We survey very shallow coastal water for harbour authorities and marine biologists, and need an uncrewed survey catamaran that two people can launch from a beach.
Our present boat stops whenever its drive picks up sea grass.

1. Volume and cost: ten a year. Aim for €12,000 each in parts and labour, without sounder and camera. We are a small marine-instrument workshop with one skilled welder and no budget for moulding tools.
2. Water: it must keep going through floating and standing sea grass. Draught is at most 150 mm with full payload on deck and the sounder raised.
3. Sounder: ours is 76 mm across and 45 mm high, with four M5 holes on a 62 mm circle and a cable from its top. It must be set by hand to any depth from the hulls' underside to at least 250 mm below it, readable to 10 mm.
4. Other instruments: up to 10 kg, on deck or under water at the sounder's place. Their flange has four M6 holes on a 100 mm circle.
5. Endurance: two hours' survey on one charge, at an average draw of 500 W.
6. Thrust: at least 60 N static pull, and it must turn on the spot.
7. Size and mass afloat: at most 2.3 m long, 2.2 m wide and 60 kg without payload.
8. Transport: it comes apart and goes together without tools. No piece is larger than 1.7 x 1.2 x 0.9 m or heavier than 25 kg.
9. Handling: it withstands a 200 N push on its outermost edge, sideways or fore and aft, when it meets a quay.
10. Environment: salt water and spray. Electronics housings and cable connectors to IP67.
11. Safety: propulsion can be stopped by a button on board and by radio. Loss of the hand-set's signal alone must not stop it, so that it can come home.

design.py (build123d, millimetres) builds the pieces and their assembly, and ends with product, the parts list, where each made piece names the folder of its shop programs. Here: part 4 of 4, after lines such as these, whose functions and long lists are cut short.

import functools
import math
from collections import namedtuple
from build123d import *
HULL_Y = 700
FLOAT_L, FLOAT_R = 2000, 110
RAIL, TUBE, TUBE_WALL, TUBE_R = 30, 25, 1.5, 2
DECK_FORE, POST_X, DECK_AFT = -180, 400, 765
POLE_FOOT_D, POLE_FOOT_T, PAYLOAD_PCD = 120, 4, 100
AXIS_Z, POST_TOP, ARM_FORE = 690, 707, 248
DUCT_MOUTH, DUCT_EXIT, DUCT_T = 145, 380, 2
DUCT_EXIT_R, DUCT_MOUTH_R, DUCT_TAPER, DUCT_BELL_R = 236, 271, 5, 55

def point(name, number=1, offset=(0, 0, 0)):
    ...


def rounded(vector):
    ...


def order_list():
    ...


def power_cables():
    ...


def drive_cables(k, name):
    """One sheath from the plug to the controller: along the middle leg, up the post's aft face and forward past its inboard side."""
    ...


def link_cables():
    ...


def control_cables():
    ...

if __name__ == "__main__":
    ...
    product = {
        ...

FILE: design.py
        # Rails
        #   25.6 V battery, 100 A: main fuse 100 A, main switch, then contactor and feed fuse; the return passes the current sensor. The charging socket lies behind the main fuse and its own of 20 A.
        #   25.6 V drives, 2 x 50 A: contactor, fuse block, drive socket, drive cable (2 x 6 mm2 and the throttle pair), speed controller 60 A, three phases to each motor.
        #   The controllers stop braking at 30 V; the supply board's suppressor clamps at 53 V, under the 60 V that its converters bear.
        #   25.6 V control, 3 A: feed fuse 5 A, feed cable, supply board J1 and its own fuse.
        #   5 V, 2 x 2 A, from the supply board: J2 computer; J3 autopilot, which feeds the current sensor; J7 receiver.
        #   12 V, 2 A, from the supply board: J4 radio; J5 sounder, by the first sonar socket and the cable beside the pole; J9 a further instrument, by the second.
        #   Each voltage, the stop button and the contactor have a header family of their own.
        # Signals
        #   Stop: the stop button (J6) and the board's relay lie in series with the contactor's coil (J8, link cable). The autopilot holds the relay in (J3), and lets go on a fault
        #   or on a command by the data radio; the hand-set's stop switch pulls it off through the receiver (J7). A lost hand-set link doesn't, so the autopilot can come home.
        #   The controllers arm again only at zero throttle.
        #   Throttles and current sensor: autopilot, link cable, drive cables. The motors have no encoder and no brake but the controller's.
        #   Sounder and autopilot report to the computer, and that to the radio. Each antenna has its coaxial lead. The camera runs on its own cell.
        "cables": [*power_cables(), *drive_cables(1, "Drive"), *drive_cables(2, "Starboard drive"), *link_cables(), *control_cables()],
        "order": order_list(),
        "show": [
            {"move": {"sonar pole": 200}, "seconds": 1},
            {"move": {"port propeller": 1440, "starboard propeller": 1440}, "seconds": 2, "steady": True},
            {"move": {"port propeller": 2160, "starboard propeller": 720}, "seconds": 1, "steady": True},
            {"move": {"port propeller": 3240, "starboard propeller": 1800}, "seconds": 1.5, "steady": True},
            {"move": {"sonar pole": 0}, "seconds": 1}],
        "carries": [{"on": ["Deck plate-1"], "newtons": 100}],  # 10 kg of instruments
        "spec": {
            "size": [FLOAT_L, 2 * (HULL_Y + DUCT_MOUTH_R), None],
            "grams": 58400,
            "mates": [["Pole foot-1", f"PCD {PAYLOAD_PCD}"], ["Deck plate-1", f"PCD {PAYLOAD_PCD}"]],
            "volts": 25.6, "watts": 500, "run_hours": 2,
            "ip": 67,  # of cases, plugs and controllers; the motors are open to the air, with coated windings
            "loads": [
                *[{"on": f"Motor plate-{k}", "newtons": 40, "way": [-1, 0, 0], "at": rounded(point("Motor plate", k))} for k in (1, 2)],  # static thrust
                {"on": "Motor post-1", "newtons": 200, "way": [0, 1, 0], "at": [POST_X, -HULL_Y - RAIL / 2, AXIS_Z]},  # pushed off a quay by hand
                {"on": "Duct-1", "newtons": 200, "way": [1, 0, 0], "at": [DUCT_MOUTH, -HULL_Y - DUCT_MOUTH_R, AXIS_Z]},  # its rim meets a quay
                {"in": "Port float-1", "bar": 0.25}]},  # where the relief valve opens
    }
